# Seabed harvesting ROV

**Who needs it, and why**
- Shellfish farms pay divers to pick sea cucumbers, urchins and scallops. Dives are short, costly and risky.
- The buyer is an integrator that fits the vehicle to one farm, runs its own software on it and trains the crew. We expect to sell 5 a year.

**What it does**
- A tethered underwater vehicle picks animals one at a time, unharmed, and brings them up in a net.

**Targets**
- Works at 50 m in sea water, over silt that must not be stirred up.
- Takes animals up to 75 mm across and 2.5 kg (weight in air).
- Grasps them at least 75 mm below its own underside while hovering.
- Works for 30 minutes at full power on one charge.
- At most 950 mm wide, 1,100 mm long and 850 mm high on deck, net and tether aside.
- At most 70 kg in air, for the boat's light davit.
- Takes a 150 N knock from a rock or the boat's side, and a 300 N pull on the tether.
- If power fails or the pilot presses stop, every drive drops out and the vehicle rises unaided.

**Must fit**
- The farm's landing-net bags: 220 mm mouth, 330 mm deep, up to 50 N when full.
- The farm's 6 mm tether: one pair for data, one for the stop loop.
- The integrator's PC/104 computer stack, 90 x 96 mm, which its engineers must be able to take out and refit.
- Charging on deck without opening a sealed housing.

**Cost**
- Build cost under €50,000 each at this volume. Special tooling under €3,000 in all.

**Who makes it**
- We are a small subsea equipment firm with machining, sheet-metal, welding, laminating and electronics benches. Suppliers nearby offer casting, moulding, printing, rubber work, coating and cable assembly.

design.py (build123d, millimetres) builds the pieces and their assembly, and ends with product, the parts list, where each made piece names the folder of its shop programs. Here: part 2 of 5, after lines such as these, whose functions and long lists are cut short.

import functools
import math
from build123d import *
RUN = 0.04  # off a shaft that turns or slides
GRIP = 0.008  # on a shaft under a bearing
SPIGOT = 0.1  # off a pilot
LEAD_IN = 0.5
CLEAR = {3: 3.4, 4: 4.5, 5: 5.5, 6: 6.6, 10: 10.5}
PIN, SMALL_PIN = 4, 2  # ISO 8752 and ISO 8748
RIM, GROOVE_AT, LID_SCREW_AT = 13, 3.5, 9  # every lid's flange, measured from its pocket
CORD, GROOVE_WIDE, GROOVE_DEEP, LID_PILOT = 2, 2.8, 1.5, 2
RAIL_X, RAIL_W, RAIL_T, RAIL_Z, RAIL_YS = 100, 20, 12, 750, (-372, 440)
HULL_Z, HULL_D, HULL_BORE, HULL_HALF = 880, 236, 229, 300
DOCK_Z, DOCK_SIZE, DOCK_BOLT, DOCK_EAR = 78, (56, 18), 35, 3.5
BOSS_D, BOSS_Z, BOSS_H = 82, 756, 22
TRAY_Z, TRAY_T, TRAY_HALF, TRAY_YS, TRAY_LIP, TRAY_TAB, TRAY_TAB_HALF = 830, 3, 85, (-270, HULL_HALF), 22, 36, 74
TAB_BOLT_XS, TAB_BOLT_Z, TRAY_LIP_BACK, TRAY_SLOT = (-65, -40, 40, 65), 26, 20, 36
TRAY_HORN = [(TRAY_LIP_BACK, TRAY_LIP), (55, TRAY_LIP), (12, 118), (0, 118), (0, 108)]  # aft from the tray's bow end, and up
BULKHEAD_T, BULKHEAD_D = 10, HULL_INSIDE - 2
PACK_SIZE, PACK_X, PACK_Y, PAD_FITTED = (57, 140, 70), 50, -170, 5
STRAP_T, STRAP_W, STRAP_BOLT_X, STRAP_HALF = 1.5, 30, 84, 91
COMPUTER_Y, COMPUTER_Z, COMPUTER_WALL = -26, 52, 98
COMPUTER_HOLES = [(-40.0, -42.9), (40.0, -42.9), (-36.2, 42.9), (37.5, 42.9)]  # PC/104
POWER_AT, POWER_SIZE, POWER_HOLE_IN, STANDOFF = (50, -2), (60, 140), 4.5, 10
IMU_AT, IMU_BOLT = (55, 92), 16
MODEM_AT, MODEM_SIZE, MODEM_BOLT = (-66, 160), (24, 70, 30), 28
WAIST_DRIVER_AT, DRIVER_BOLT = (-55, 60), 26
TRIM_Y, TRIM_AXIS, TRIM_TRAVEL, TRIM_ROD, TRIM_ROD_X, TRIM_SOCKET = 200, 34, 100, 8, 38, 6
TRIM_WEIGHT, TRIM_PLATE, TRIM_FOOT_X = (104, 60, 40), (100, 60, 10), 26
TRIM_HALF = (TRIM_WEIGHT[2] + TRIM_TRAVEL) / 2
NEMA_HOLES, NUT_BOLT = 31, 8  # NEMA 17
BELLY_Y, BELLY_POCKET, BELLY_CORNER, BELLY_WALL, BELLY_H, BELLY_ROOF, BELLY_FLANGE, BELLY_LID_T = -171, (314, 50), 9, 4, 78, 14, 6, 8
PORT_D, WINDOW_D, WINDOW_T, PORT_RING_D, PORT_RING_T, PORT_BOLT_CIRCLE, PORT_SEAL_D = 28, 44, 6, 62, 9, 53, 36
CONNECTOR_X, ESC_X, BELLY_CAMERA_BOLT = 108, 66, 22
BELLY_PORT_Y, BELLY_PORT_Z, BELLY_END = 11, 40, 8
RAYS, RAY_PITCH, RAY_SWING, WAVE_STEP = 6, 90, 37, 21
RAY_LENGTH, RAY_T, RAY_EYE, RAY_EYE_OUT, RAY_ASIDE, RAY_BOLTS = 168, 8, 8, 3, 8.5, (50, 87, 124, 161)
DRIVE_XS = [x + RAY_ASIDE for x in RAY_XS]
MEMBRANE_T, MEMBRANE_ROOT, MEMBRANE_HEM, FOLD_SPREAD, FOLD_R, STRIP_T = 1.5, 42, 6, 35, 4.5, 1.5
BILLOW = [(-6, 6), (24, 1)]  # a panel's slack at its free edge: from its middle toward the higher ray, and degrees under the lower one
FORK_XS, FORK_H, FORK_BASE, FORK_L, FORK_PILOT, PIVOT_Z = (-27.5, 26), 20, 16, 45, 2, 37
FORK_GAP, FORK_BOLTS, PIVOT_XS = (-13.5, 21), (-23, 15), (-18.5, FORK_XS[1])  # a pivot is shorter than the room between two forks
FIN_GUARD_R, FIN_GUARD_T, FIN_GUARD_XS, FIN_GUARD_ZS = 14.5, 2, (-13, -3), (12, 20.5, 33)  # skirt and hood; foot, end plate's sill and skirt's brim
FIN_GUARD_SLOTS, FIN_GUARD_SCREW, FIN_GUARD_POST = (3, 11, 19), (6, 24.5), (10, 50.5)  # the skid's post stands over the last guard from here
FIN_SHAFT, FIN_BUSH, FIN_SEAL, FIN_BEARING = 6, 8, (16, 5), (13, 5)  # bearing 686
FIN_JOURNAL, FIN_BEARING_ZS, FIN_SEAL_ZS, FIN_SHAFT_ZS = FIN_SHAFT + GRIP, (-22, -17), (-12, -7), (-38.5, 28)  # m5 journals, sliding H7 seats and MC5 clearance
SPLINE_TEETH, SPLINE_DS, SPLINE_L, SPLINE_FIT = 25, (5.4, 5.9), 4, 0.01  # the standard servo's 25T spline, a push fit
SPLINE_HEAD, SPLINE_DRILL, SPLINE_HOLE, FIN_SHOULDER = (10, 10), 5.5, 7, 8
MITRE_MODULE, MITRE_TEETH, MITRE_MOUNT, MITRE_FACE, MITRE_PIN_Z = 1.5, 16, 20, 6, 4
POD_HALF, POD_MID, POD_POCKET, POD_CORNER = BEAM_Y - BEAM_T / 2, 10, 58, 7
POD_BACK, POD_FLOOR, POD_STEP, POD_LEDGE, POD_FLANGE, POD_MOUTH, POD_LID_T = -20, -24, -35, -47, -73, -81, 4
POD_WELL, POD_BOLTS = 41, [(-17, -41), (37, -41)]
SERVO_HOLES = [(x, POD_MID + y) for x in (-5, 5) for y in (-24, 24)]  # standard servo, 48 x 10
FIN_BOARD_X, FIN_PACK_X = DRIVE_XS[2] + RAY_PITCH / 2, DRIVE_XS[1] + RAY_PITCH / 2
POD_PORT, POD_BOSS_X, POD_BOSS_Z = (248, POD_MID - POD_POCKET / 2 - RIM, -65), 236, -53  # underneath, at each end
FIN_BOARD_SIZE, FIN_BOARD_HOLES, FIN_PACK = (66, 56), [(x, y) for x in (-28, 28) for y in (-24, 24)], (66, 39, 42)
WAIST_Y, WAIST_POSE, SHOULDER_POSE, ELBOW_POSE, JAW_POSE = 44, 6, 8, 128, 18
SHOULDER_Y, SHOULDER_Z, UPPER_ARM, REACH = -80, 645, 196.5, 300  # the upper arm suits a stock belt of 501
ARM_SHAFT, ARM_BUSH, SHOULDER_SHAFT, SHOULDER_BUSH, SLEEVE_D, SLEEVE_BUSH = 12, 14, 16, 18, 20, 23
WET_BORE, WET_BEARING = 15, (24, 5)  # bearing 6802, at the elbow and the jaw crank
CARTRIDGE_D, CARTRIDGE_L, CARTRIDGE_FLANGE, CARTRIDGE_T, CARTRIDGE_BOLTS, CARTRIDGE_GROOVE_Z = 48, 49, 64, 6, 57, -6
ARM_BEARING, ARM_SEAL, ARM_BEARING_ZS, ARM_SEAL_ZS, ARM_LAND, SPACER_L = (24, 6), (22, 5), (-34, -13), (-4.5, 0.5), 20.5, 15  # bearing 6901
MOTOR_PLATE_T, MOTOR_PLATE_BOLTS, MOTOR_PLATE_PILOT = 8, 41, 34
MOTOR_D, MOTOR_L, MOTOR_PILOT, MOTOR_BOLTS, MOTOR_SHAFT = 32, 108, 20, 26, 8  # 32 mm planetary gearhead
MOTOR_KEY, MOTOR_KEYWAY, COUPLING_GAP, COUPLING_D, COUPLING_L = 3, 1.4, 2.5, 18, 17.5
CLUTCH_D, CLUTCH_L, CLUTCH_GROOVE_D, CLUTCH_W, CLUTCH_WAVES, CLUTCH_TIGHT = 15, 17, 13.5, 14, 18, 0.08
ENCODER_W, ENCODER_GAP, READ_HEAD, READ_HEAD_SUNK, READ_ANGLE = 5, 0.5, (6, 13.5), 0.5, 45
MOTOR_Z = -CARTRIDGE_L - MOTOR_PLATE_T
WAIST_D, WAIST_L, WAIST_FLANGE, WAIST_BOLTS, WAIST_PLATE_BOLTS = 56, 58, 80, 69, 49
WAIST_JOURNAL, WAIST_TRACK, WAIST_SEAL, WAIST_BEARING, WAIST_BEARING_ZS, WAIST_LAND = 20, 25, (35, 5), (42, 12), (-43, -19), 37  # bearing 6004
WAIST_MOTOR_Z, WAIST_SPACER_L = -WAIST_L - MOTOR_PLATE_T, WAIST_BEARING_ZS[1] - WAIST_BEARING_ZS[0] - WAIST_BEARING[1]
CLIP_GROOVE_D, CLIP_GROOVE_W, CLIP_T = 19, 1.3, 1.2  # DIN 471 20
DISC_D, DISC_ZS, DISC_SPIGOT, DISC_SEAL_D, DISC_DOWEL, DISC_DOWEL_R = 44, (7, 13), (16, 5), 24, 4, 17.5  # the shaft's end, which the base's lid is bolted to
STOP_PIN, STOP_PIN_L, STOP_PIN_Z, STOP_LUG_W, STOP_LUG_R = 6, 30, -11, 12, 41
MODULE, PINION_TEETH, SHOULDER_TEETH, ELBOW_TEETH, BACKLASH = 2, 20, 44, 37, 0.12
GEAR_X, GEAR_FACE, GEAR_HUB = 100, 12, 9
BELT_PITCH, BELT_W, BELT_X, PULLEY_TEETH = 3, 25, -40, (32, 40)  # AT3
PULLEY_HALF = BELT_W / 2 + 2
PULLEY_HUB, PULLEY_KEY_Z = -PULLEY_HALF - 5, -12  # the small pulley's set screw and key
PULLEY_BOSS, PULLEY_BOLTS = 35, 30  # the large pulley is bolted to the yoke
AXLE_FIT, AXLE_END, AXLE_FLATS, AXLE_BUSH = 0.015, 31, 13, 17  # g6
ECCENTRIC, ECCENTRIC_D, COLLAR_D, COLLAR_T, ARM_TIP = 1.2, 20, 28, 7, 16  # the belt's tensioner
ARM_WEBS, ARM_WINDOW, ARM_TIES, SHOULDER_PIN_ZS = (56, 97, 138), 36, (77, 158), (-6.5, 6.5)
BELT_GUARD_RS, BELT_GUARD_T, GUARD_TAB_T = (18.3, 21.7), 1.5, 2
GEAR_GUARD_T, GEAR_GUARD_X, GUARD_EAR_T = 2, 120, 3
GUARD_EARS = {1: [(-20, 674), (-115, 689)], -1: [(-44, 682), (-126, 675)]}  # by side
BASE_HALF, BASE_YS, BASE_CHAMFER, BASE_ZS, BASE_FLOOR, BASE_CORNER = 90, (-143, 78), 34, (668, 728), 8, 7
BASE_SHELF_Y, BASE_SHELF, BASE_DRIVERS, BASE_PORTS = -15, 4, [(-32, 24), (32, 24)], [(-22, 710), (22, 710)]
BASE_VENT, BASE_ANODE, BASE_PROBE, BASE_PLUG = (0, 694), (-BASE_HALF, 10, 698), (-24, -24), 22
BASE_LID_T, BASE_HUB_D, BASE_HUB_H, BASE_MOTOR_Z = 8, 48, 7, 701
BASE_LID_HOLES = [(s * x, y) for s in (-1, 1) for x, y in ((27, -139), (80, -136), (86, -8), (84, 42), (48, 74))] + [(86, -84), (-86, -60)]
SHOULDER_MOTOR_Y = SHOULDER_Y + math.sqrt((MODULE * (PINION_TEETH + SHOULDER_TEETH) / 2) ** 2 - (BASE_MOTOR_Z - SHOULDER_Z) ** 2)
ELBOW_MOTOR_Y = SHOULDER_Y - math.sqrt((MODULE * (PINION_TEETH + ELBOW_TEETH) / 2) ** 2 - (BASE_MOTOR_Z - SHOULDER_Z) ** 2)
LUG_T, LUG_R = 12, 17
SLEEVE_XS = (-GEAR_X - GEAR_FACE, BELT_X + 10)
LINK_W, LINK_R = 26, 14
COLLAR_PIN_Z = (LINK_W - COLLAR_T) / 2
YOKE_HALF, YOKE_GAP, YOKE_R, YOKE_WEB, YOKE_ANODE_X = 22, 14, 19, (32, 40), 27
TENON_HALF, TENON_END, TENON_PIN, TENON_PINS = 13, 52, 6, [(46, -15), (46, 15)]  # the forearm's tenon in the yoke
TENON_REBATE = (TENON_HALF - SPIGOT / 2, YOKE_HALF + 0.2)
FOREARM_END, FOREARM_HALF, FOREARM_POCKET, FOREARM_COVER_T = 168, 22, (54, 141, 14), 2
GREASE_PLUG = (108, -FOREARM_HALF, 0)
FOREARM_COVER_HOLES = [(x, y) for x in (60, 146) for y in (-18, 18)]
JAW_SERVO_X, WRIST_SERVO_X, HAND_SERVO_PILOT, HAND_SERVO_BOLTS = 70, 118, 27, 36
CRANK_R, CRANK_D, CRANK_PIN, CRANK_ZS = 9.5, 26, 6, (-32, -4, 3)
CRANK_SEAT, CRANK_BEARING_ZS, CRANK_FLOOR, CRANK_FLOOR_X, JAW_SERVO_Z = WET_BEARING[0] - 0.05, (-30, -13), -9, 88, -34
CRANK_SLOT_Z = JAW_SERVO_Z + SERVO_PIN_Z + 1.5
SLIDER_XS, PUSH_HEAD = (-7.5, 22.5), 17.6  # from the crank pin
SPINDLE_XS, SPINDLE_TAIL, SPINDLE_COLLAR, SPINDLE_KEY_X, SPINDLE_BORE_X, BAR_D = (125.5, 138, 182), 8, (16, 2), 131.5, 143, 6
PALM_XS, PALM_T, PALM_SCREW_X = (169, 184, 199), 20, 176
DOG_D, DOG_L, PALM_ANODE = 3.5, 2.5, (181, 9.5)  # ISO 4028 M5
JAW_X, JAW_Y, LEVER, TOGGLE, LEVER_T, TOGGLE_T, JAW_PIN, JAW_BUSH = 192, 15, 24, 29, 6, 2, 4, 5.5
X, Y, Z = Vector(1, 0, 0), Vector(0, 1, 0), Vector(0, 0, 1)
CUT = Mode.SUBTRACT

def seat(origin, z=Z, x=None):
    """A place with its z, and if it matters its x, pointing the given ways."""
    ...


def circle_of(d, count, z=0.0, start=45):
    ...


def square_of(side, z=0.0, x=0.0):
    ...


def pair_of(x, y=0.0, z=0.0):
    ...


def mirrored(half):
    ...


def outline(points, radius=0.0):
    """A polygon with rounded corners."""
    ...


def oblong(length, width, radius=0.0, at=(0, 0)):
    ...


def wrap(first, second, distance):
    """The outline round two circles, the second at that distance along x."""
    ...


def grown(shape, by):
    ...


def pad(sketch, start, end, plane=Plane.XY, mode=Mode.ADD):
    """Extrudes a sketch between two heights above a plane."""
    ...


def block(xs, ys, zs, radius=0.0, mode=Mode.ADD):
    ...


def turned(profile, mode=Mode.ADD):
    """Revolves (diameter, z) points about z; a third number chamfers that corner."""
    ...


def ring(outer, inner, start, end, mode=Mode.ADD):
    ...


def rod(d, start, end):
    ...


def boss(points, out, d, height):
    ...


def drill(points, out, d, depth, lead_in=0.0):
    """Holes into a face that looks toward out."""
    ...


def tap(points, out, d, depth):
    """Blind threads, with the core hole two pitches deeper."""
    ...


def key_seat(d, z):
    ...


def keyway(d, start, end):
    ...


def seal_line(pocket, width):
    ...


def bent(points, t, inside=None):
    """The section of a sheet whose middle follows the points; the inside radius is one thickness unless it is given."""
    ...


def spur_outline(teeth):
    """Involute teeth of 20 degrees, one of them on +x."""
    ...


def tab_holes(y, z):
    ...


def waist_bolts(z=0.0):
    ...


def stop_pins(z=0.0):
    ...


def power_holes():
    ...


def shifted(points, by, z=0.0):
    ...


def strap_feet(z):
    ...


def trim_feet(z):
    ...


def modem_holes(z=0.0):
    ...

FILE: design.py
def computer_holes():
    """On the outside of the tray's tall wall."""
    return [(-TRAY_HALF, COMPUTER_Y - y, COMPUTER_Z + x) for x, y in COMPUTER_HOLES]


def tray_slot():
    return oblong(TRAY_SLOT, 2 * HULL_HALF + TRAY_SLOT, TRAY_SLOT / 2, (0, WAIST_Y - HULL_HALF))


def make_tray():
    """With the shell off and the stern rack unscrewed it draws out aft on the stern cap: the dock unplugs what stays, and its slot passes the waist motor."""
    t, (bow, stern) = TRAY_T, TRAY_YS
    with BuildPart() as part:
        pad(bent([(bow + t / 2, TRAY_TAB), (bow + t / 2, t / 2), (stern - t / 2, t / 2), (stern - t / 2, TRAY_TAB)], t), -TRAY_TAB_HALF, TRAY_TAB_HALF, Plane.YZ)
        pad(bent(mirrored([(t / 2 - TRAY_HALF, TRAY_LIP), (t / 2 - TRAY_HALF, t / 2)]), t), TRAY_LIP_BACK - stern, -bow - TRAY_LIP_BACK, Plane.XZ)
        block((-TRAY_HALF, t - TRAY_HALF), (COMPUTER_Y - COMPUTER_WALL / 2, COMPUTER_Y + COMPUTER_WALL / 2), (TRAY_LIP, COMPUTER_WALL))
        for x in (-TRAY_HALF, TRAY_HALF - t):  # a horn on each lip backs the bulkhead, so that it pushes the dock's plug home
            pad(outline([(bow + y, z) for y, z in TRAY_HORN]), x, x + t, Plane.YZ)
        pad(tray_slot(), 0, TRAY_TAB, mode=CUT)
        drill(tab_holes(stern, TAB_BOLT_Z), Y, CLEAR[4], stern - bow)
        drill(computer_holes(), -X, CLEAR[3], t)
        drill(shifted(pair_of(IMU_BOLT), IMU_AT, t) + shifted(modem_holes(), MODEM_AT, t), Z, CLEAR[3], t)
        drill(shifted(power_holes(), POWER_AT, t) + shifted([(0, -DRIVER_BOLT), (0, DRIVER_BOLT)], WAIST_DRIVER_AT, t), Z, 4.2, t)  # clinch parts M3
        drill(strap_feet(t), Z, 5.4, t)  # clinch nuts M4
        drill(trim_feet(t), Z, CLEAR[4], t)
    return part.part


def make_tray_bulkhead():
    """Carries the tray's bow end in the tube and leads the dock's plug to its socket; its notch passes the waist boss and drive."""
    with BuildPart() as part:
        boss([(0, 0, 0)], Z, BULKHEAD_D, BULKHEAD_T)
        pad(outline(mirrored([(94, -6), (76, 58)]), 10), 0, BULKHEAD_T, mode=CUT)
        block((-BOSS_D / 2 - 7, BOSS_D / 2 + 7), (-140, -90), (0, BULKHEAD_T), 8, CUT)
        block((-WAIST_D / 2 - 3, WAIST_D / 2 + 3), (-140, 0), (0, BULKHEAD_T), mode=CUT)
        pad(oblong(DOCK_SIZE[0] + 1, DOCK_SIZE[1] + 1, 2, (0, DOCK_Z)), 0, BULKHEAD_T, mode=CUT)
        drill(tab_holes(TRAY_Z + TAB_BOLT_Z - HULL_Z, BULKHEAD_T), Z, 4, BULKHEAD_T)
        drill(pair_of(DOCK_BOLT, DOCK_Z, BULKHEAD_T), Z, 3, BULKHEAD_T)
    return part.part


def pack_strap_line():
    side = PACK_SIZE[1] / 2 + 0.5 + STRAP_T / 2
    return mirrored([(-STRAP_HALF, STRAP_T / 2), (-side, STRAP_T / 2), (-side, PACK_SIZE[2] + PAD_FITTED + STRAP_T / 2)])


def make_pack_strap():
    with BuildPart() as part:
        pad(bent(pack_strap_line(), STRAP_T), -STRAP_W / 2, STRAP_W / 2, Plane.XZ)
        drill(pair_of(STRAP_BOLT_X, 0, STRAP_T), Z, CLEAR[4], STRAP_T)
    return part.part


def make_trim_plate():
    width, height, t = TRIM_PLATE
    with BuildPart() as part:
        block((-width / 2, width / 2), (-TRIM_AXIS, height - TRIM_AXIS), (-t, 0), 4)
        drill([(0, 0, 0)], Z, 23, t)
        drill(square_of(NEMA_HOLES), Z, CLEAR[3], t)
        drill(square_of(NEMA_HOLES), Z, 6.5, 4)
        drill(pair_of(TRIM_ROD_X), Z, TRIM_ROD, TRIM_SOCKET, LEAD_IN)
        tap(pair_of(TRIM_FOOT_X, -TRIM_AXIS, -t / 2), -Y, 4, 9)
    return part.part


def make_trim_rod():
    with BuildPart() as part:
        rod(TRIM_ROD - RUN, 0.1 - TRIM_HALF - TRIM_SOCKET, TRIM_HALF + TRIM_SOCKET - 0.1)
    return part.part


def make_trim_weight():
    width, height, length = TRIM_WEIGHT
    with BuildPart() as part:
        pad(oblong(width, height, 6), -length / 2, length / 2)
        drill(pair_of(TRIM_ROD_X, 0, length / 2), Z, TRIM_ROD, length, LEAD_IN)
        drill([(0, 0, length / 2)], Z, 10.5, length)
        tap(pair_of(NUT_BOLT, 0, length / 2), Z, 3, 8)
    return part.part


# ================================================================ Belly box
def belly_pocket():
    return oblong(*BELLY_POCKET, BELLY_CORNER)


def belly_holes(z):
    return [(-150 + 50 * k, s * (BELLY_POCKET[1] / 2 + LID_SCREW_AT), z) for k in range(7) for s in (-1, 1)]


def make_belly_box():
    end = BELLY_POCKET[0] / 2 + BELLY_END
    with BuildPart() as part:
        pad(oblong(2 * end, BELLY_POCKET[1] + 2 * BELLY_WALL, 6), 0, BELLY_H)
        pad(oblong(BELLY_POCKET[0] + 2 * RIM, BELLY_POCKET[1] + 2 * RIM, 8), BELLY_H - BELLY_FLANGE, BELLY_H)
        pad(belly_pocket(), BELLY_ROOF, BELLY_H, mode=CUT)
        drill(belly_holes(BELLY_H), Z, 3, BELLY_FLANGE)
        tap([p for y in (-15, 15) for p in pair_of(RAIL_X, y)], -Z, 5, 9.5)
        tap([p for x in (BELLY_CAMERA_BOLT, ESC_X - DRIVER_BOLT, ESC_X + DRIVER_BOLT) for p in pair_of(x, 0, BELLY_ROOF)], Z, 3, 7)
        for s in (-1, 1):
            drill([(s * end, y, BELLY_PORT_Z) for y in (-BELLY_PORT_Y, BELLY_PORT_Y)], X * s, 10, BELLY_END + 1)
    return part.part


def make_belly_lid():
    t = BELLY_LID_T
    with BuildPart() as part:
        pad(oblong(BELLY_POCKET[0] + 2 * RIM, BELLY_POCKET[1] + 2 * RIM, 8), 0, t)
        pad(grown(belly_pocket(), -SPIGOT), -LID_PILOT, 0)
        pad(seal_line(belly_pocket(), GROOVE_WIDE), 0, GROOVE_DEEP, mode=CUT)
        ring(PORT_SEAL_D + GROOVE_WIDE, PORT_SEAL_D - GROOVE_WIDE, t - GROOVE_DEEP, t, CUT)
        drill([(0, 0, t)], Z, PORT_D, t + LID_PILOT)
        drill([(CONNECTOR_X, 0, t)], Z, 20, t + LID_PILOT)  # M20 x 1.5 bulkhead connector
        drill([(-CONNECTOR_X, 0, t)], Z, 10, t + LID_PILOT)  # vent
        drill(belly_holes(t), Z, CLEAR[3], t)
        tap(circle_of(PORT_BOLT_CIRCLE, 4, t), Z, 3, 6)
    return part.part


def make_window():
    with BuildPart() as part:
        boss([(0, 0, 0)], Z, WINDOW_D - 0.6, WINDOW_T)
    return part.part


def make_port_ring():
    with BuildPart() as part:
        turned([(WINDOW_D, 0, LEAD_IN), (PORT_RING_D, 0, LEAD_IN), (PORT_RING_D, PORT_RING_T, LEAD_IN), (PORT_D + 4, PORT_RING_T, 1), (PORT_D + 4, WINDOW_T), (WINDOW_D, WINDOW_T)])
        drill(circle_of(PORT_BOLT_CIRCLE, 4, PORT_RING_T), Z, CLEAR[3], PORT_RING_T)
    return part.part


# ================================================================ Fins
def pod_pocket():
    return oblong(2 * (POD_HALF - RIM), POD_POCKET, POD_CORNER, (0, POD_MID))


def pod_holes(z):
    return [(-259 + 74 * k, POD_MID + s * (POD_POCKET / 2 + LID_SCREW_AT), z) for k in range(8) for s in (-1, 1)]


def pod_boss(s):
    """The seat of a port, under one end of the pod."""
    face, wall = POD_PORT[1], POD_MID - POD_POCKET / 2 - 4
    with BuildSketch(mode=Mode.PRIVATE) as sketch:
        add(outline([(s * x, y) for x, y in ((POD_HALF, face), (POD_HALF, 0), (POD_BOSS_X - 20, 0), (POD_BOSS_X - 20, wall), (POD_BOSS_X + face - wall, wall), (POD_BOSS_X, face))]))
        fillet(sketch.vertices().sort_by_distance((s * (POD_BOSS_X + face - wall), wall, 0))[0], 9)
        fillet(sketch.vertices().sort_by_distance((s * POD_HALF, face, 0))[0], 2)
    return sketch.sketch


def make_fin_pod():
    with BuildPart() as part:
        for width, top in ((POD_POCKET + 2 * RIM, POD_FLANGE), (POD_POCKET + 8, POD_STEP), (POD_WELL + 10, POD_BACK)):
            pad(oblong(2 * POD_HALF, width, 2, (0, POD_MID)), POD_MOUTH, top)
        for s in (-1, 1):
            pad(pod_boss(s), POD_FLANGE, POD_BOSS_Z)
        for x in DRIVE_XS:
            block([x + end for end in FORK_XS], (-FORK_H / 2 - 2, FORK_H / 2 + 2), (POD_BACK, 0), 3)
        pad(pod_pocket(), POD_MOUTH, POD_LEDGE, mode=CUT)
        pad(oblong(2 * (POD_HALF - RIM), POD_WELL, POD_CORNER, (0, POD_MID)), POD_LEDGE, POD_FLOOR, mode=CUT)
        axes = [(x, 0, 0) for x in DRIVE_XS]
        drill(axes, Z, FIN_BEARING[0] - 2, -POD_FLOOR)
        drill(axes, Z, FIN_BEARING[0], -FIN_BEARING_ZS[0])
        drill(axes, Z, FIN_SEAL[0], -FIN_SEAL_ZS[0], LEAD_IN)
        tap([(x + bolt, 0, 0) for x in DRIVE_XS for bolt in FORK_BOLTS], Z, 4, 11)
        tap([p for x in DRIVE_XS for p in shifted(SERVO_HOLES, (x, 0), POD_LEDGE)] + shifted(FIN_BOARD_HOLES, (FIN_BOARD_X, POD_MID), POD_LEDGE), -Z, 3, 7.5)
        tap(pod_holes(POD_MOUTH), -Z, 3, POD_FLANGE - POD_MOUTH + 1.5)
        drill(pair_of(*POD_PORT), -Y, 10, RIM)
        for s in (-1, 1):
            tap([(s * POD_HALF, *p) for p in POD_BOLTS], X * s, 5, 10)
    return part.part


def make_pod_lid():
    with BuildPart() as part:
        pad(oblong(2 * POD_HALF - 1, POD_POCKET + 2 * RIM, 2, (0, POD_MID)), -POD_LID_T, 0)
        pad(grown(pod_pocket(), -SPIGOT), 0, LID_PILOT)
        pad(seal_line(pod_pocket(), GROOVE_WIDE), -GROOVE_DEEP, 0, mode=CUT)
        drill(pod_holes(0), Z, CLEAR[3], POD_LID_T)
    return part.part


def make_ray_fork():
    with BuildPart() as part:
        block(FORK_XS, (-FORK_H / 2, FORK_H / 2), (0, FORK_L), 1.5)
        for xs in (FORK_GAP, (FORK_XS[0], PIVOT_XS[0])):
            block(xs, (-FORK_H, FORK_H), (FORK_BASE, FORK_L), mode=CUT)
        turned([(0, 0), (FIN_SEAL[0] - RUN, 0), (FIN_SEAL[0] - RUN, -FORK_PILOT, 0.3), (0, -FORK_PILOT)])  # centres the fork and keeps the seals in
        drill([(0, 0, FORK_BASE)], Z, FIN_BUSH, FORK_BASE + FORK_PILOT, LEAD_IN)
        drill([(x, 0, FORK_BASE) for x in FORK_BOLTS], Z, CLEAR[4], FORK_BASE)
        drill([(FORK_XS[1], 0, PIVOT_Z)], X, FIN_BUSH, FORK_XS[1] - FORK_XS[0])
        drill([(FORK_XS[1], s * FIN_GUARD_SCREW[0], FIN_GUARD_SCREW[1]) for s in (-1, 1)], X, 3, FORK_XS[1] - FORK_GAP[1])  # the guard's screws
    return part.part


def fin_guard():
    """A hood over a mitre pair, screwed to the fork's cheek; beside the ray it is only a skirt. Its slots let the rinse in and keep fingers out."""
    (skirt, hood), (foot, sill, brim), out, far = FIN_GUARD_XS, FIN_GUARD_ZS, FORK_XS[1] + FIN_GUARD_T, 2 * PIVOT_Z
    for r, end, mode in ((FIN_GUARD_R + FIN_GUARD_T, out, Mode.ADD), (FIN_GUARD_R, FORK_XS[1], CUT)):
        pad(oblong(2 * r, 2 * (PIVOT_Z + r), r), skirt, end, Plane.YZ, mode)
    block((skirt, out), (-far, far), (-far, foot), mode=CUT)
    block((skirt, hood), (-far, far), (brim, far), mode=CUT)
    block((FORK_XS[1], out), (-far, far), (foot, sill), mode=CUT)
    for x in FIN_GUARD_SLOTS:
        pad(oblong(4, 16, 2, (x, 27)), -far, far, Plane.XZ, CUT)
    drill([(out, 0, PIVOT_Z)], X, FIN_BUSH + 1, FIN_GUARD_T)
    drill([(out, s * FIN_GUARD_SCREW[0], FIN_GUARD_SCREW[1]) for s in (-1, 1)], X, CLEAR[3], FIN_GUARD_T)


def make_fin_guard():
    with BuildPart() as part:
        fin_guard()
    return part.part


def make_end_fin_guard():
    """Its top is cut away under the skid's post, which covers the gear there."""
    start, top = FIN_GUARD_POST
    with BuildPart() as part:
        fin_guard()
        block((start, FORK_XS[1] + FIN_GUARD_T), (-2 * PIVOT_Z, 2 * PIVOT_Z), (top, 2 * PIVOT_Z), mode=CUT)
    return part.part


def servo_spline(under=0.0):
    roots, tips = (circle_of(d - under, SPLINE_TEETH, start=k * 180 / SPLINE_TEETH) for k, d in enumerate(SPLINE_DS))
    return [p[:2] for pair in zip(roots, tips) for p in pair]


def make_ray_shaft():
    """Its head is broached to take the servo's own spline, whose flanks carry 70 MPa at the 3 N m peak with three teeth in four bearing."""
    (start, end), shoulder, d, (head, long) = FIN_SHAFT_ZS, FIN_BEARING_ZS[0], FIN_SHAFT, SPLINE_HEAD
    slim, past = d - RUN, FIN_BEARING_ZS[1] + FIN_BEARING[1]
    with BuildPart() as part:
        turned([(0, start), (head, start, LEAD_IN), (head, start + long), (FIN_SHOULDER, start + long + 1), (FIN_SHOULDER, shoulder), (FIN_JOURNAL, shoulder), (FIN_JOURNAL, past),
                (slim, past + 1), (slim, end, LEAD_IN), (0, end)])
        drill([(0, 0, start)], -Z, SPLINE_DRILL, SPLINE_HOLE, 0.3)
        pad(outline(servo_spline()), start, start + SPLINE_L + 1, mode=CUT)
        drill([(d / 2, 0, PIVOT_Z - MITRE_MOUNT + MITRE_PIN_Z)], X, SMALL_PIN, d)
    return part.part


def make_ray_pivot():
    with BuildPart() as part:
        rod(FIN_SHAFT - RUN, -PIVOT_XS[1], -PIVOT_XS[0])
        drill([(FIN_SHAFT / 2, 0, z) for z in (MITRE_PIN_Z - MITRE_MOUNT, RAY_ASIDE)], X, SMALL_PIN, FIN_SHAFT)
    return part.part


def make_ray():
    """Its eye is set outward, clear of the driving gear."""
    top = -MEMBRANE_T
    with BuildPart() as part:
        with BuildSketch(Plane.XY.offset(-RAY_T / 2)) as blade:
            with Locations((RAY_EYE_OUT, 0)):
                Circle(RAY_EYE)
            Polygon((RAY_EYE_OUT, top - 5.8), (RAY_LENGTH, top - 4.6), (RAY_LENGTH, top), (RAY_EYE_OUT, top), align=None)
            fillet([v for v in blade.vertices() if 1 < v.X - RAY_EYE_OUT < RAY_EYE and v.Y < -0.1], 5)
        extrude(amount=RAY_T)
        for s in (-1, 1):
            drill([(0, 0, s * RAY_T / 2)], Z * s, FIN_SHAFT, RAY_T, 0.3)
        drill([(0, RAY_EYE, 0)], Y, SMALL_PIN, 2 * RAY_EYE)
        drill([(r, top, 0) for r in RAY_BOLTS], Y, 3, 8)
    return part.part


def make_ray_strip():
    with BuildPart() as part:
        block((MEMBRANE_ROOT, RAY_LENGTH), (-RAY_T / 2, RAY_T / 2), (0, STRIP_T), 2)
        drill([(r, 0, STRIP_T) for r in RAY_BOLTS], Z, CLEAR[3], STRIP_T)
    return part.part


def make_fin_hem():
    """Doubles the fin's leading and trailing edges."""
    with BuildPart() as part:
        block((MEMBRANE_ROOT, RAY_LENGTH), (-MEMBRANE_HEM, MEMBRANE_HEM), (0, MEMBRANE_T), 1)
        drill([(r, 0, MEMBRANE_T) for r in RAY_BOLTS], Z, CLEAR[3], MEMBRANE_T)
    return part.part


def ray_way(angle):
    return Vector(0, math.sin(math.radians(angle)), math.cos(math.radians(angle)))


def panel_ends(step):
    """For each end of a membrane panel: where it lies on its ray, the ray's way, and the way up. The panels lap like tiles."""
    return [(X * s * RAY_PITCH / 2 - ray_way(s * step / 2 + 90) * s * MEMBRANE_T / 2, ray_way(s * step / 2), ray_way(s * step / 2 + 90)) for s in (-1, 1)]


def panel_lines(step):
    """Lines from root to tip that part a panel into five flats and the four round folds between them."""
    ends, rise = panel_ends(step), 1 if step > 0 else -1
    apex = Z * MEMBRANE_T / 2 / math.sin(math.radians(step / 2))
    first, last = (at + way * RAY_LENGTH - X * s * (RAY_PITCH / 2 - FOLD_SPREAD) - apex for s, (at, way, _) in zip((-1, 1), ends))
    sag = [(X * rise * x, ray_way(-abs(step) / 2 - under)) for x, under in BILLOW[::rise]]
    folds, ways = [-X, first, *(at + way * RAY_LENGTH - apex for at, way in sag), last, X], [ends[0][1], *(way for _, way in sag), ends[1][1]]
    hems, lines = [[at + X * s * MEMBRANE_HEM + way * r for r in (MEMBRANE_ROOT, RAY_LENGTH)] for s, (at, way, _) in zip((-1, 1), ends)], []
    for before, fold, after, way in zip(folds, folds[1:], folds[2:], ways):
        along = fold.normalized()
        sides = [(v - along * v.dot(along)).normalized() for v in (before, after)]
        back = (FOLD_R + MEMBRANE_T / 2) / math.tan(math.radians(sides[0].get_angle(sides[1])) / 2)
        lines += [[apex + fold * f + side * back for f in (1 - (RAY_LENGTH - MEMBRANE_ROOT) / fold.dot(way), 1)] for side in sides]
    return [hems[0], *lines, hems[1]]


def fin_panel(step):
    """One bay of a fin. It is cut flat as an arc, long enough for a whole wave at full swing, and drawn as it sags between two rays."""
    lines, half = panel_lines(step), MEMBRANE_T / 2
    flats = list(zip(lines[::2], lines[1::2]))
    normals = [(a[1] - a[0]).cross(b[1] - a[0]).normalized() for a, b in flats]
    for k, ((a, b), n) in enumerate(zip(flats, normals)):
        extrude(Face(Wire.make_polygon([p - n * half for p in (*a, *b[::-1])])), MEMBRANE_T, dir=n)
        if k + 1 < len(flats):
            centre = b[0] + n * math.copysign(FOLD_R + half, (flats[k + 1][0][0] - b[0]).dot(n))
            edge = Face(Wire.make_polygon([b[0] - n * half, b[1] - n * half, b[1] + n * half, b[0] + n * half]))
            revolve(edge, Axis(centre, n.cross(normals[k + 1])), n.get_angle(normals[k + 1]))
    for at, way, up in panel_ends(step):
        drill([at + way * r + up for r in RAY_BOLTS], up, CLEAR[3], 2)


def make_rising_fin_panel():
    with BuildPart() as part:
        fin_panel(WAVE_STEP)
    return part.part


def make_falling_fin_panel():
    with BuildPart() as part:
        fin_panel(-WAVE_STEP)
    return part.part


# ================================================================ Arm
def cartridge_outside(bore, flange):
    """From the flange's rim to past the O-ring's groove."""
    d, floor, low, high = bore - RUN, bore - 2 * GROOVE_DEEP, CARTRIDGE_GROOVE_Z - GROOVE_WIDE / 2, CARTRIDGE_GROOVE_Z + GROOVE_WIDE / 2
    return [(flange, CARTRIDGE_T, LEAD_IN), (flange, 0, LEAD_IN), (d, 0), (d, high), (floor, high), (floor, low), (d, low)]


READ_WAY = X.rotate(Axis.Z, READ_ANGLE)
ENCODER_Z, WAIST_ENCODER_Z = ARM_BEARING_ZS[1] - SPACER_L / 2, WAIST_BEARING_ZS[1] - WAIST_SPACER_L / 2


def read_head_hole(outside, z, d=READ_HEAD[0]):
    drill([READ_WAY * outside / 2 + Z * z], READ_WAY, d, outside / 2)


def make_cartridge():
    """A web between the bearings and the seals backs the seals against the water's 134 N."""
    d, shoulder, web = CARTRIDGE_D - RUN, ARM_BEARING_ZS[1] + ARM_BEARING[1], ARM_SHAFT + 1.5
    with BuildPart() as part:
        turned([(ARM_SEAL[0], CARTRIDGE_T, LEAD_IN), *cartridge_outside(CARTRIDGE_D, CARTRIDGE_FLANGE),
                (d, 2 - CARTRIDGE_L, LEAD_IN), (MOTOR_PLATE_PILOT - RUN, 2 - CARTRIDGE_L), (MOTOR_PLATE_PILOT - RUN, 0.5 - CARTRIDGE_L, 0.3), (ARM_BEARING[0], 0.5 - CARTRIDGE_L, LEAD_IN),
                (ARM_BEARING[0], shoulder), (ARM_LAND, shoulder), (ARM_LAND, shoulder + 0.5), (web, shoulder + 0.5), (web, ARM_SEAL_ZS[0]), (ARM_SEAL[0], ARM_SEAL_ZS[0])])
        drill(circle_of(CARTRIDGE_BOLTS, 4, CARTRIDGE_T), Z, CLEAR[3], CARTRIDGE_T)
        tap(circle_of(MOTOR_PLATE_BOLTS, 4, 2 - CARTRIDGE_L, 0), -Z, 3, 7)
        read_head_hole(CARTRIDGE_D, ENCODER_Z)
    return part.part


def make_waist_cartridge():
    """A web between the bearings and the seals backs the seals against the water."""
    shoulder, web = WAIST_BEARING_ZS[1] + WAIST_BEARING[1], WAIST_TRACK + 3
    with BuildPart() as part:
        turned([(WAIST_SEAL[0], CARTRIDGE_T, LEAD_IN), *cartridge_outside(WAIST_D, WAIST_FLANGE), (WAIST_D - RUN, -WAIST_L, LEAD_IN), (WAIST_BEARING[0], -WAIST_L, LEAD_IN),
                (WAIST_BEARING[0], shoulder), (WAIST_LAND, shoulder), (WAIST_LAND, shoulder + 0.5), (web, shoulder + 0.5), (web, ARM_SEAL_ZS[0]), (WAIST_SEAL[0], ARM_SEAL_ZS[0])])
        drill(waist_bolts(CARTRIDGE_T), Z, CLEAR[4], CARTRIDGE_T)
        drill(stop_pins(CARTRIDGE_T), Z, STOP_PIN, CARTRIDGE_T)
        tap(circle_of(WAIST_PLATE_BOLTS, 4, -WAIST_L, 0), -Z, 3, 9)
        read_head_hole(WAIST_D, WAIST_ENCODER_Z)
    return part.part


def motor_holes():
    drill(circle_of(MOTOR_BOLTS, 4, MOTOR_PLATE_T), Z, CLEAR[3], MOTOR_PLATE_T)
    drill(circle_of(MOTOR_BOLTS, 4, MOTOR_PLATE_T), Z, 6, 3.5)


def make_waist_motor_plate():
    """Its spigot holds the bearings' outer rings against the cartridge's shoulder."""
    t, spigot, top = MOTOR_PLATE_T, WAIST_BEARING[0] - RUN, WAIST_BEARING_ZS[0] - WAIST_MOTOR_Z
    with BuildPart() as part:
        turned([(MOTOR_PILOT, 0, LEAD_IN), (WAIST_D - 1, 0, LEAD_IN), (WAIST_D - 1, t, LEAD_IN), (spigot, t), (spigot, top, LEAD_IN), (WAIST_LAND, top), (WAIST_LAND, t),
                (MOTOR_PILOT - 1, t), (MOTOR_PILOT - 1, 2.5), (MOTOR_PILOT, 2.5)])
        motor_holes()
        drill(circle_of(WAIST_PLATE_BOLTS, 4, t, 0), Z, CLEAR[3], t)
    return part.part


def spacer(seat_d, bore, length):
    """Between the outer rings of two bearings."""
    turned([(bore, 0), (seat_d - SPIGOT, 0, 0.3), (seat_d - SPIGOT, length, 0.3), (bore, length)])


def make_waist_spacer():
    with BuildPart() as part:
        spacer(WAIST_BEARING[0], WAIST_LAND, WAIST_SPACER_L)
        read_head_hole(WAIST_BEARING[0], WAIST_SPACER_L / 2, CLEAR[6])
    return part.part


def make_motor_plate():
    t = MOTOR_PLATE_T
    with BuildPart() as part:
        turned([(MOTOR_PILOT, 0, LEAD_IN), (CARTRIDGE_D - 1, 0, LEAD_IN), (CARTRIDGE_D - 1, t + 2, LEAD_IN), (MOTOR_PLATE_PILOT, t + 2, LEAD_IN), (MOTOR_PLATE_PILOT, t), (MOTOR_PILOT - 1, t), (MOTOR_PILOT - 1, 2.5), (MOTOR_PILOT, 2.5)])
        motor_holes()
        drill(circle_of(MOTOR_PLATE_BOLTS, 4, t + 2, 0), Z, CLEAR[3], t + 2)
    return part.part


def make_bearing_spacer():
    with BuildPart() as part:
        spacer(ARM_BEARING[0], ARM_LAND, SPACER_L)
        read_head_hole(ARM_BEARING[0], SPACER_L / 2, CLEAR[6])
    return part.part


def make_clutch_sleeve():
    """Keyed to the gearhead's shaft. The tolerance ring slips in its greased groove, and its two lands centre it meanwhile."""
    d, low, high = CLUTCH_D - RUN, (CLUTCH_L - CLUTCH_W) / 2 - 0.1, (CLUTCH_L + CLUTCH_W) / 2 + 0.1
    with BuildPart() as part:
        turned([(MOTOR_SHAFT, 0, LEAD_IN), (d, 0, 0.3), (d, low), (CLUTCH_GROOVE_D, low), (CLUTCH_GROOVE_D, high), (d, high), (d, CLUTCH_L, 0.3), (MOTOR_SHAFT, CLUTCH_L)])
        block((0, MOTOR_SHAFT / 2 + MOTOR_KEYWAY), (-MOTOR_KEY / 2, MOTOR_KEY / 2), (0, CLUTCH_L), mode=CUT)
    return part.part


def drive_shaft(motor_z, profile):
    """Its head is the cup of the slip clutch."""
    start = motor_z + COUPLING_GAP
    turned([(0, start + COUPLING_L), (CLUTCH_D, start + COUPLING_L), (CLUTCH_D, start, LEAD_IN), (COUPLING_D, start, LEAD_IN), *profile])


def make_waist_shaft():
    """It goes in from below, through the seals. A circlip behind the bearings carries the arm's weight."""
    (back, face), clip, shoulder = DISC_ZS, WAIST_BEARING_ZS[0], WAIST_BEARING_ZS[1] + WAIST_BEARING[1]
    collar, journal, track, spigot, end = WAIST_JOURNAL - SPIGOT, WAIST_JOURNAL + GRIP, WAIST_TRACK - RUN, DISC_SPIGOT[0] - RUN, face + DISC_SPIGOT[1] - 0.5
    with BuildPart() as part:
        drive_shaft(WAIST_MOTOR_Z, [(COUPLING_D, clip - 3.2), (collar, clip - 3.2, 0.3), (collar, clip - CLIP_GROOVE_W), (CLIP_GROOVE_D, clip - CLIP_GROOVE_W), (CLIP_GROOVE_D, clip), (journal, clip),
                                    (journal, shoulder), (track, shoulder, 0.8), (track, back), (DISC_D, back, LEAD_IN), (DISC_D, face, LEAD_IN), (spigot, face), (spigot, end, LEAD_IN), (0, end)])
        tap([(0, 0, end)], Z, 10, 17)
        drill([(DISC_DOWEL_R, 0, face)], Z, DISC_DOWEL, face - back)
    return part.part

def make_pinion_shaft():
    shoulder, past, d, end = ARM_BEARING_ZS[0], ARM_BEARING_ZS[1] + ARM_BEARING[1], ARM_SHAFT, GEAR_X - BASE_HALF + GEAR_FACE + GEAR_HUB
    with BuildPart() as part:
        drive_shaft(MOTOR_Z, [(COUPLING_D, shoulder - 1), (15, shoulder - 1), (15, shoulder), (d + GRIP, shoulder), (d + GRIP, past), (d - RUN, past + 1), (d - RUN, end, 1), (0, end)])
        key_seat(d, end - (GEAR_FACE + GEAR_HUB) / 2)
    return part.part


def spur_gear(teeth, bore, holes=0, hole_d=0):
    """Teeth from z = 0, then the hub; keyway on +x, set screw on +y."""
    length, hub = GEAR_FACE + GEAR_HUB, bore + 14
    pad(spur_outline(teeth), 0, GEAR_FACE)
    turned([(0, GEAR_FACE), (hub, GEAR_FACE), (hub, length, LEAD_IN), (0, length)])
    drill([(0, 0, length)], Z, bore, length, LEAD_IN)
    drill([(0, 0, 0)], -Z, bore, length, LEAD_IN)
    keyway(bore, 0, length)
    drill([(0, hub / 2, GEAR_FACE + GEAR_HUB / 2)], Y, 4, hub / 2)
    if holes:
        drill(circle_of((hub + MODULE * (teeth - 3)) / 2, holes, GEAR_FACE, 180 / holes), Z, hole_d, GEAR_FACE)


def make_pinion():
    with BuildPart() as part:
        spur_gear(PINION_TEETH, ARM_SHAFT)
    return part.part


def make_shoulder_wheel():
    with BuildPart() as part:
        spur_gear(SHOULDER_TEETH, SHOULDER_SHAFT, 6, 18)
    return part.part


def make_elbow_wheel():
    with BuildPart() as part:
        spur_gear(ELBOW_TEETH, SLEEVE_D, 8, 10)
    return part.part


def base_outline(inset=0.0, radius=12):
    x, (front, back), cut = BASE_HALF - inset, BASE_YS, BASE_CHAMFER - inset * (2 - math.sqrt(2))
    return outline(mirrored([(x, front + inset), (x, back - inset - cut), (x - cut, back - inset)]), radius)


def base_pocket():
    return base_outline(RIM, BASE_CORNER)


BASE_DRIVES = {"shoulder": seat((BASE_HALF, SHOULDER_MOTOR_Y, BASE_MOTOR_Z), X, Y), "elbow": seat((-BASE_HALF, ELBOW_MOTOR_Y, BASE_MOTOR_Z), -X, Y)}


def make_arm_base():
    bottom, top = BASE_ZS
    with BuildPart() as part:
        pad(base_outline(), bottom, top)
        for s, bore in ((1, SHOULDER_BUSH), (-1, SLEEVE_BUSH)):
            pad(outline([(SHOULDER_Y + y, z) for y, z in mirrored([(LUG_R, bottom), (LUG_R, SHOULDER_Z - LUG_R)])]), s * (BASE_HALF - LUG_T), s * BASE_HALF, Plane.YZ)
            drill([(s * BASE_HALF, SHOULDER_Y, SHOULDER_Z)], X * s, bore, LUG_T, LEAD_IN)
            tap([(s * BASE_HALF, *p) for p in GUARD_EARS[s]], X * s, 3, 7)
        fillet(part.edges().filter_by(Axis.X).group_by(Axis.Z)[0], LUG_R - 1)
        pad(base_pocket(), bottom + BASE_FLOOR + BASE_SHELF, top, mode=CUT)
        block((RIM - BASE_HALF, BASE_HALF - RIM), (BASE_YS[0] + RIM, BASE_SHELF_Y), (bottom + BASE_FLOOR, top), BASE_CORNER, CUT)
        for place in BASE_DRIVES.values():
            wall = Plane(place)
            drill([wall.origin], wall.z_dir, CARTRIDGE_D, RIM, 1)
            tap([wall.from_local_coords(p) for p in circle_of(CARTRIDGE_BOLTS, 4)], wall.z_dir, 3, 7)
        tap(shifted(BASE_LID_HOLES, (0, 0), top), Z, 3, 9)
        tap([(x, y + s * DRIVER_BOLT, bottom + BASE_FLOOR + BASE_SHELF) for x, y in BASE_DRIVERS for s in (-1, 1)], Z, 3, 7)
        drill([(x, BASE_YS[1], z) for x, z in (*BASE_PORTS, BASE_VENT)], Y, 10, RIM)
        drill([(0, 0, bottom)], -Z, BASE_PLUG, BASE_FLOOR + BASE_SHELF)  # lets in the bolt that hangs the arm on the waist shaft
        tap([BASE_ANODE], -X, 6, 8)
    return part.part


def make_base_lid():
    """Its hub is bolted to the waist shaft over an O-ring; the hub's lug meets the stop pins."""
    top = BASE_LID_T + BASE_HUB_H
    with BuildPart() as part:
        pad(base_outline(), 0, BASE_LID_T)
        with BuildSketch() as hub:
            Circle(BASE_HUB_D / 2)
            Rectangle(STOP_LUG_W, STOP_LUG_R, align=(Align.CENTER, Align.MIN))
            fillet([v for v in hub.vertices() if 1 < v.Y < BASE_HUB_D / 2], 6.5)
        extrude(amount=top)
        pad(seal_line(base_pocket(), GROOVE_WIDE), 0, GROOVE_DEEP, mode=CUT)
        ring(DISC_SEAL_D + GROOVE_WIDE, DISC_SEAL_D - GROOVE_WIDE, top - GROOVE_DEEP, top, CUT)
        drill([(0, 0, top)], Z, *DISC_SPIGOT, LEAD_IN)
        drill([(0, 0, top)], Z, CLEAR[10], top)
        drill([(DISC_DOWEL_R, 0, top)], Z, DISC_DOWEL + SPIGOT, 6)
        drill(shifted(BASE_LID_HOLES, (0, 0), BASE_LID_T), Z, CLEAR[3], BASE_LID_T)
    return part.part


def gear_guard(s, motor_y, teeth):
    """A cover over a spur pair, on side s of the base."""
    line = Vector(0, motor_y - SHOULDER_Y, BASE_MOTOR_Z - SHOULDER_Z)
    side, t = Plane((0, SHOULDER_Y, SHOULDER_Z), x_dir=line, z_dir=X * s), GEAR_GUARD_T
    over_pinion = lambda d: Pos(line.length, 0) * Face(Wire.make_circle(d / 2))
    boss([(s * BASE_HALF, *p) for p in GUARD_EARS[s]], X * s, 16, GUARD_EAR_T)
    for wall, mode in ((t, Mode.ADD), (0, CUT)):
        pad(wrap(MODULE * (teeth + 2) / 2 + 2 + wall, MODULE * (PINION_TEETH + 2) / 2 + 1.5 + wall, line.length), BASE_HALF, GEAR_GUARD_X - t + wall, side, mode)
    for wall, start, mode in ((t, GEAR_GUARD_X, Mode.ADD), (0, GEAR_X, CUT)):
        pad(over_pinion(29 + 2 * wall), start, GEAR_X + GEAR_FACE + GEAR_HUB + 1 + wall, side, mode)
    pad(over_pinion(CARTRIDGE_FLANGE + 1), BASE_HALF, GEAR_X - 0.5, side, CUT)
    drill([(s * (BASE_HALF + GUARD_EAR_T), *p) for p in GUARD_EARS[s]], X * s, CLEAR[3], GUARD_EAR_T)


def make_shoulder_guard():
    with BuildPart() as part:
        gear_guard(1, SHOULDER_MOTOR_Y, SHOULDER_TEETH)
    return part.part


def make_elbow_guard():
    with BuildPart() as part:
        gear_guard(-1, ELBOW_MOTOR_Y, ELBOW_TEETH)
    return part.part


WHEEL_MIDDLE = GEAR_X + (GEAR_FACE - GEAR_HUB) / 2
SHOULDER_SHAFT_END = SLEEVE_XS[0] - 1.2


def make_shoulder_shaft():
    """Thick where it carries the shoulder's torque, thin under the idler."""
    thin, thick, end = ARM_SHAFT - RUN, SHOULDER_SHAFT - RUN, GEAR_X + GEAR_FACE + 3
    with BuildPart() as part:
        turned([(0, SHOULDER_SHAFT_END), (thin, SHOULDER_SHAFT_END, LEAD_IN), (thin, -LINK_W / 2 - 6), (thick, -LINK_W / 2), (thick, end, LEAD_IN), (0, end)])
        key_seat(SHOULDER_SHAFT, WHEEL_MIDDLE)
        drill([(0, SHOULDER_SHAFT / 2, z) for z in SHOULDER_PIN_ZS], Y, PIN, SHOULDER_SHAFT)
        tap([(0, 0, SHOULDER_SHAFT_END)], -Z, 5, 12)
    return part.part


def make_idler_sleeve():
    """Joins the elbow wheel to the small pulley and idles on the shoulder shaft."""
    (start, end), d = SLEEVE_XS, SLEEVE_D - RUN
    with BuildPart() as part:
        turned([(ARM_BUSH, start, 0.3), (d, start, LEAD_IN), (d, end, LEAD_IN), (ARM_BUSH, end, 0.3), (ARM_BUSH, end - 11), (12.5, end - 11), (12.5, start + 11), (ARM_BUSH, start + 11)])
        for z in (-WHEEL_MIDDLE, BELT_X + PULLEY_KEY_Z):
            key_seat(SLEEVE_D, z)
    return part.part


def make_upper_arm():
    half, tip, pitch = LINK_W / 2, UPPER_ARM + ARM_TIP, ARM_WEBS[1] - ARM_WEBS[0]
    with BuildPart() as part:
        pad(oblong(tip + LINK_R, 2 * LINK_R, LINK_R, ((tip - LINK_R) / 2, 0)), -half, half)
        for k in range(4):  # flooded windows
            pad(oblong(ARM_WINDOW, 22, 7, (ARM_WEBS[0] + (k - 0.5) * pitch, 0)), -half, half, mode=CUT)
        block((UPPER_ARM - ARM_TIP, tip), (-LINK_R, LINK_R), (half - COLLAR_T, half), mode=CUT)
        drill([(0, 0, half)], Z, SHOULDER_SHAFT, LINK_W, LEAD_IN)
        drill([(UPPER_ARM, ECCENTRIC, half - COLLAR_T)], Z, ECCENTRIC_D, LINK_W, LEAD_IN)
        drill([(tip, ECCENTRIC, -COLLAR_T / 2)], X, 5, ARM_TIP)
        drill([(0, LINK_R, z) for z in SHOULDER_PIN_ZS], Y, PIN, 2 * LINK_R)
        for s in (-1, 1):
            tap([(x, s * LINK_R, 0) for x in ARM_WEBS[::2]], Y * s, 3, 7)
        tap([(ARM_WEBS[1], -LINK_R, 0)], -Y, 3, 7)  # anode
    return part.part


def eccentric_profile():
    half, d = LINK_W / 2, ECCENTRIC_D - RUN
    return [(0, -half), (d - 0.6, -half), (d, 0.3 - half), (d, half - COLLAR_T), (COLLAR_D, half - COLLAR_T), (COLLAR_D, half), (0, half)]


def make_elbow_eccentric():
    """Pinned to the elbow shaft, by which it is turned to tighten the belt; a set screw locks it."""
    with BuildPart() as part:
        turned(eccentric_profile())
        drill([(0, -ECCENTRIC, LINK_W / 2)], Z, WET_BORE, LINK_W, 0.3)
        drill([(0, COLLAR_D / 2, COLLAR_PIN_Z)], Y, PIN, COLLAR_D)
    return part.part


def belt_guard(s):
    """The half of the belt's case that is screwed to side s of the upper arm."""
    t, half = BELT_GUARD_T, PULLEY_HALF + 0.8
    for wall, mode in ((t, Mode.ADD), (0, CUT)):
        pad(wrap(*(r + wall for r in BELT_GUARD_RS), UPPER_ARM), BELT_X - half - wall, BELT_X + half + wall, mode=mode)
    for z, d in ((0, ARM_SHAFT + 3), (BELT_X, 32)):
        drill([(0, 0, z)], Z, d, -BELT_X)
    drill([(UPPER_ARM, 0, 0)], Z, PULLEY_BOSS + 3.5, -2 * BELT_X)
    block((-30, UPPER_ARM + 30), (s * 0.2, s * -30), (2 * BELT_X, 0), mode=CUT)
    for x in ARM_WEBS[::2]:
        block((x - 10, x + 10), (s * LINK_R, s * (LINK_R + GUARD_TAB_T)), (BELT_X + half, 6))
        block((x - 10, x + 10), (s * (LINK_R - 4), s * LINK_R), (BELT_X + half, -LINK_W / 2))
    drill([(x, s * (LINK_R + GUARD_TAB_T), 0) for x in ARM_WEBS[::2]], Y * s, CLEAR[3], GUARD_TAB_T)


def make_upper_belt_guard():
    with BuildPart() as part:
        belt_guard(1)
    return part.part


def make_lower_belt_guard():
    with BuildPart() as part:
        belt_guard(-1)
    return part.part


def make_elbow_shaft():
    """A dead axle: the belt's 785 N bends it by 64 MPa. Its flats stand clear of the yoke, for a 13 mm spanner."""
    with BuildPart() as part:
        rod(WET_BORE - AXLE_FIT, BELT_X - PULLEY_HALF - LEAD_IN, AXLE_END)
        for s in (-1, 1):
            block((s * AXLE_FLATS / 2, s * WET_BORE), (-WET_BORE, WET_BORE), (YOKE_HALF + 1, AXLE_END), mode=CUT)
        drill([(0, WET_BORE / 2, COLLAR_PIN_Z)], Y, PIN, WET_BORE)
    return part.part


def make_elbow_yoke():
    """A fork at each end. Two shoulder screws pin the forearm's tenon in the outer one and seat on its far cheek, metal on metal: the elbow's 15 N m presses the acetal by 3 MPa."""
    flare = YOKE_WEB[0] + 2
    half = [(LINK_R, 0), (LINK_R, flare), (FOREARM_HALF, flare + FOREARM_HALF - LINK_R), (FOREARM_HALF, TENON_END - 0.2)]
    with BuildPart() as part:
        pad(outline([(x, y) for y, x in mirrored(half)]), -YOKE_HALF, YOKE_HALF)
        pad(wrap(YOKE_R, LINK_R - 4, YOKE_WEB[0] - 4), -YOKE_HALF, YOKE_HALF)
        fillet([edge for edge in part.edges().filter_by(Axis.Z) if abs(abs(edge.center().Y) - LINK_R) < 0.01], 10)
        block((-YOKE_R, YOKE_WEB[0]), (-YOKE_R, YOKE_R), (-YOKE_GAP, YOKE_GAP), mode=CUT)
        drill([(0, 0, YOKE_HALF)], Z, AXLE_BUSH, 2 * YOKE_HALF, LEAD_IN)
        drill(circle_of(PULLEY_BOLTS, 6, -YOKE_HALF, 0), -Z, 3, YOKE_HALF - YOKE_GAP)
        drill([(YOKE_ANODE_X, 0, YOKE_HALF)], Z, 3, YOKE_HALF - YOKE_GAP)
        block((YOKE_WEB[1], TENON_END), (-FOREARM_HALF, FOREARM_HALF), (-TENON_HALF, TENON_HALF), mode=CUT)
        drill(shifted(TENON_PINS, (0, 0), YOKE_HALF), Z, TENON_PIN, YOKE_HALF, 0.3)
        drill(shifted(TENON_PINS, (0, 0), -YOKE_HALF), -Z, 5, YOKE_HALF)
        drill([(YOKE_WEB[0], 0, 0)], -X, 6, 8)  # lets in the push screw and its key
    return part.part


def make_forearm():
    """Flooded gear case for the wrist's mitre pair and the jaws' crank and slider; the jaw servo stands off on the crank's bearing housing."""
    half, (start, end, side), top, tenon = FOREARM_HALF, FOREARM_POCKET, FOREARM_HALF - FOREARM_COVER_T, TENON_REBATE[0]
    with BuildPart() as part:
        pad(outline([(YOKE_WEB[1], -half), (152, -half), (FOREARM_END, -13), (FOREARM_END, 13), (152, half), (YOKE_WEB[1], half)], 3), -half, top)
        pad(oblong(2 * half, 2 * half, 4, (JAW_SERVO_X, 0)), JAW_SERVO_Z, -half)
        block((start, end), (-side, side), (CRANK_FLOOR, top), 4.5, CUT)
        block((CRANK_FLOOR_X, end), (-side, side), (4 - half, top), 4.5, CUT)
        drill([(JAW_SERVO_X, 0, CRANK_FLOOR)], Z, CRANK_SEAT, CRANK_FLOOR - CRANK_BEARING_ZS[0], 0.3)
        drill([(JAW_SERVO_X, 0, CRANK_FLOOR)], Z, WET_BEARING[0] - 3, CRANK_FLOOR - JAW_SERVO_Z)
        for x, z, depth in ((JAW_SERVO_X, JAW_SERVO_Z, 2), (WRIST_SERVO_X, -half, 4)):
            drill([(x, 0, z)], -Z, HAND_SERVO_PILOT, depth, LEAD_IN)
            tap(square_of(HAND_SERVO_BOLTS, z, x), -Z, 3, 9)
        tap(shifted(FOREARM_COVER_HOLES, (0, 0), top), Z, 3, 9)
        for s in (-1, 1):
            block((YOKE_WEB[1], TENON_END), (-half, half), [s * z for z in TENON_REBATE], mode=CUT)
        drill(shifted(TENON_PINS, (0, 0), tenon), Z, TENON_PIN, 2 * tenon, 0.3)
        drill([(YOKE_WEB[1], 0, 0)], -X, 6, start - YOKE_WEB[1])
        drill([GREASE_PLUG], -Y, 5, half - side)  # the wrist's gears are greased through it
        drill([(FOREARM_END, 0, 0)], X, ARM_BUSH, FOREARM_END - end, LEAD_IN)
    return part.part


def make_forearm_cover():
    with BuildPart() as part:
        block((TENON_END, 152), (-FOREARM_HALF, FOREARM_HALF), (0, FOREARM_COVER_T), 3)
        drill(shifted(FOREARM_COVER_HOLES, (0, 0), FOREARM_COVER_T), Z, CLEAR[3], FOREARM_COVER_T)
        drill([(x, 0, FOREARM_COVER_T) for x in (60, 96, 132)], Z, 5, FOREARM_COVER_T)  # drains
    return part.part


def crank_profile(top):
    foot, shoulder, d = CRANK_ZS[0], CRANK_BEARING_ZS[1] + WET_BEARING[1], WET_BORE + GRIP
    return [(0, foot), (d - 1, foot), (d, foot + LEAD_IN), (d, shoulder), (WET_BORE + 2, shoulder), (WET_BORE + 2, shoulder + 0.5), (CRANK_D, shoulder + 0.5), (CRANK_D, top), (0, top)]


def make_jaw_crank():
    """Runs in two bearings of its own; the servo only turns it, by a cross pin in the slot."""
    foot, face, tip = CRANK_ZS
    with BuildPart() as part:
        turned(crank_profile(face))
        boss([(CRANK_R, 0, face)], Z, CRANK_PIN - SPIGOT, tip - face)
        drill([(0, 0, foot)], -Z, FIN_SHAFT + 0.2, 14)
        block((-CRANK_D, CRANK_D), (-(SMALL_PIN + RUN) / 2, (SMALL_PIN + RUN) / 2), (foot, CRANK_SLOT_Z), mode=CUT)
    return part.part


def make_crank_spacer():
    with BuildPart() as part:
        spacer(WET_BEARING[0], 20, CRANK_BEARING_ZS[1] - CRANK_BEARING_ZS[0] - WET_BEARING[1])
    return part.part


def make_jaw_slider():
    """Drops over the crank pin and over the push screw's head, which turns in it with the wrist; the cover keeps it down."""
    side, under, roof = FOREARM_POCKET[2] - SPIGOT, CRANK_ZS[1] + SPIGOT, CRANK_ZS[2] + 0.5
    with BuildPart() as part:
        block(SLIDER_XS, (-side, side), (under, roof + 3), 4.5)
        block((SLIDER_XS[0] + 1, SLIDER_XS[1] - 1), (-2.5, 2.5), (roof, FOREARM_HALF - FOREARM_COVER_T - SPIGOT), 2)
        pad(oblong(CRANK_PIN, 2 * CRANK_R + CRANK_PIN + 8, CRANK_PIN / 2), under, roof, mode=CUT)
        pad(oblong(3.2, 10, 1.6, (PUSH_HEAD - 1.55, 0)), under, roof, mode=CUT)
        block((PUSH_HEAD - 1, SLIDER_XS[1]), (-1.6, 1.6), (under, roof), mode=CUT)
    return part.part


def make_wrist_spindle():
    """Its collar takes the jaws' thrust to the inner bush, a key the wrist's torque, and the cross hole the palm's two dog-point screws."""
    (tail, shoulder, end), (collar, wide), d, thin = SPINDLE_XS, SPINDLE_COLLAR, ARM_SHAFT - RUN, SPINDLE_TAIL - RUN
    with BuildPart() as part:
        turned([(3.2, tail), (thin, tail, 0.3), (thin, shoulder), (collar, shoulder), (collar, shoulder + wide), (d, shoulder + wide), (d, end, 0.3), (BAR_D, end), (BAR_D, SPINDLE_BORE_X), (3.2, SPINDLE_BORE_X)])
        key_seat(SPINDLE_TAIL, SPINDLE_KEY_X)
        drill([(0, ARM_SHAFT / 2, PALM_SCREW_X)], Y, DOG_D, ARM_SHAFT)
    return part.part


def make_palm():
    (start, root, end), half = PALM_XS, PALM_T / 2
    with BuildPart() as part:
        pad(outline([(x, y) for y, x in mirrored([(12, start), (12, root - 4), (JAW_Y + 7, root + 2), (JAW_Y + 7, end)])], 4.5), -half, half)
        block((root, end), (-30, 30), (-LEVER_T / 2 - 0.2, LEVER_T / 2 + 0.2), mode=CUT)
        drill([(start, 0, 0)], -X, ARM_SHAFT, end - start, LEAD_IN)
        drill([(JAW_X, s * JAW_Y, half) for s in (-1, 1)], Z, JAW_PIN, PALM_T)
        drill([(PALM_SCREW_X, 12, 0)], Y, 5, 24)
        tap([(*PALM_ANODE, half)], Z, 3, 6)
    return part.part
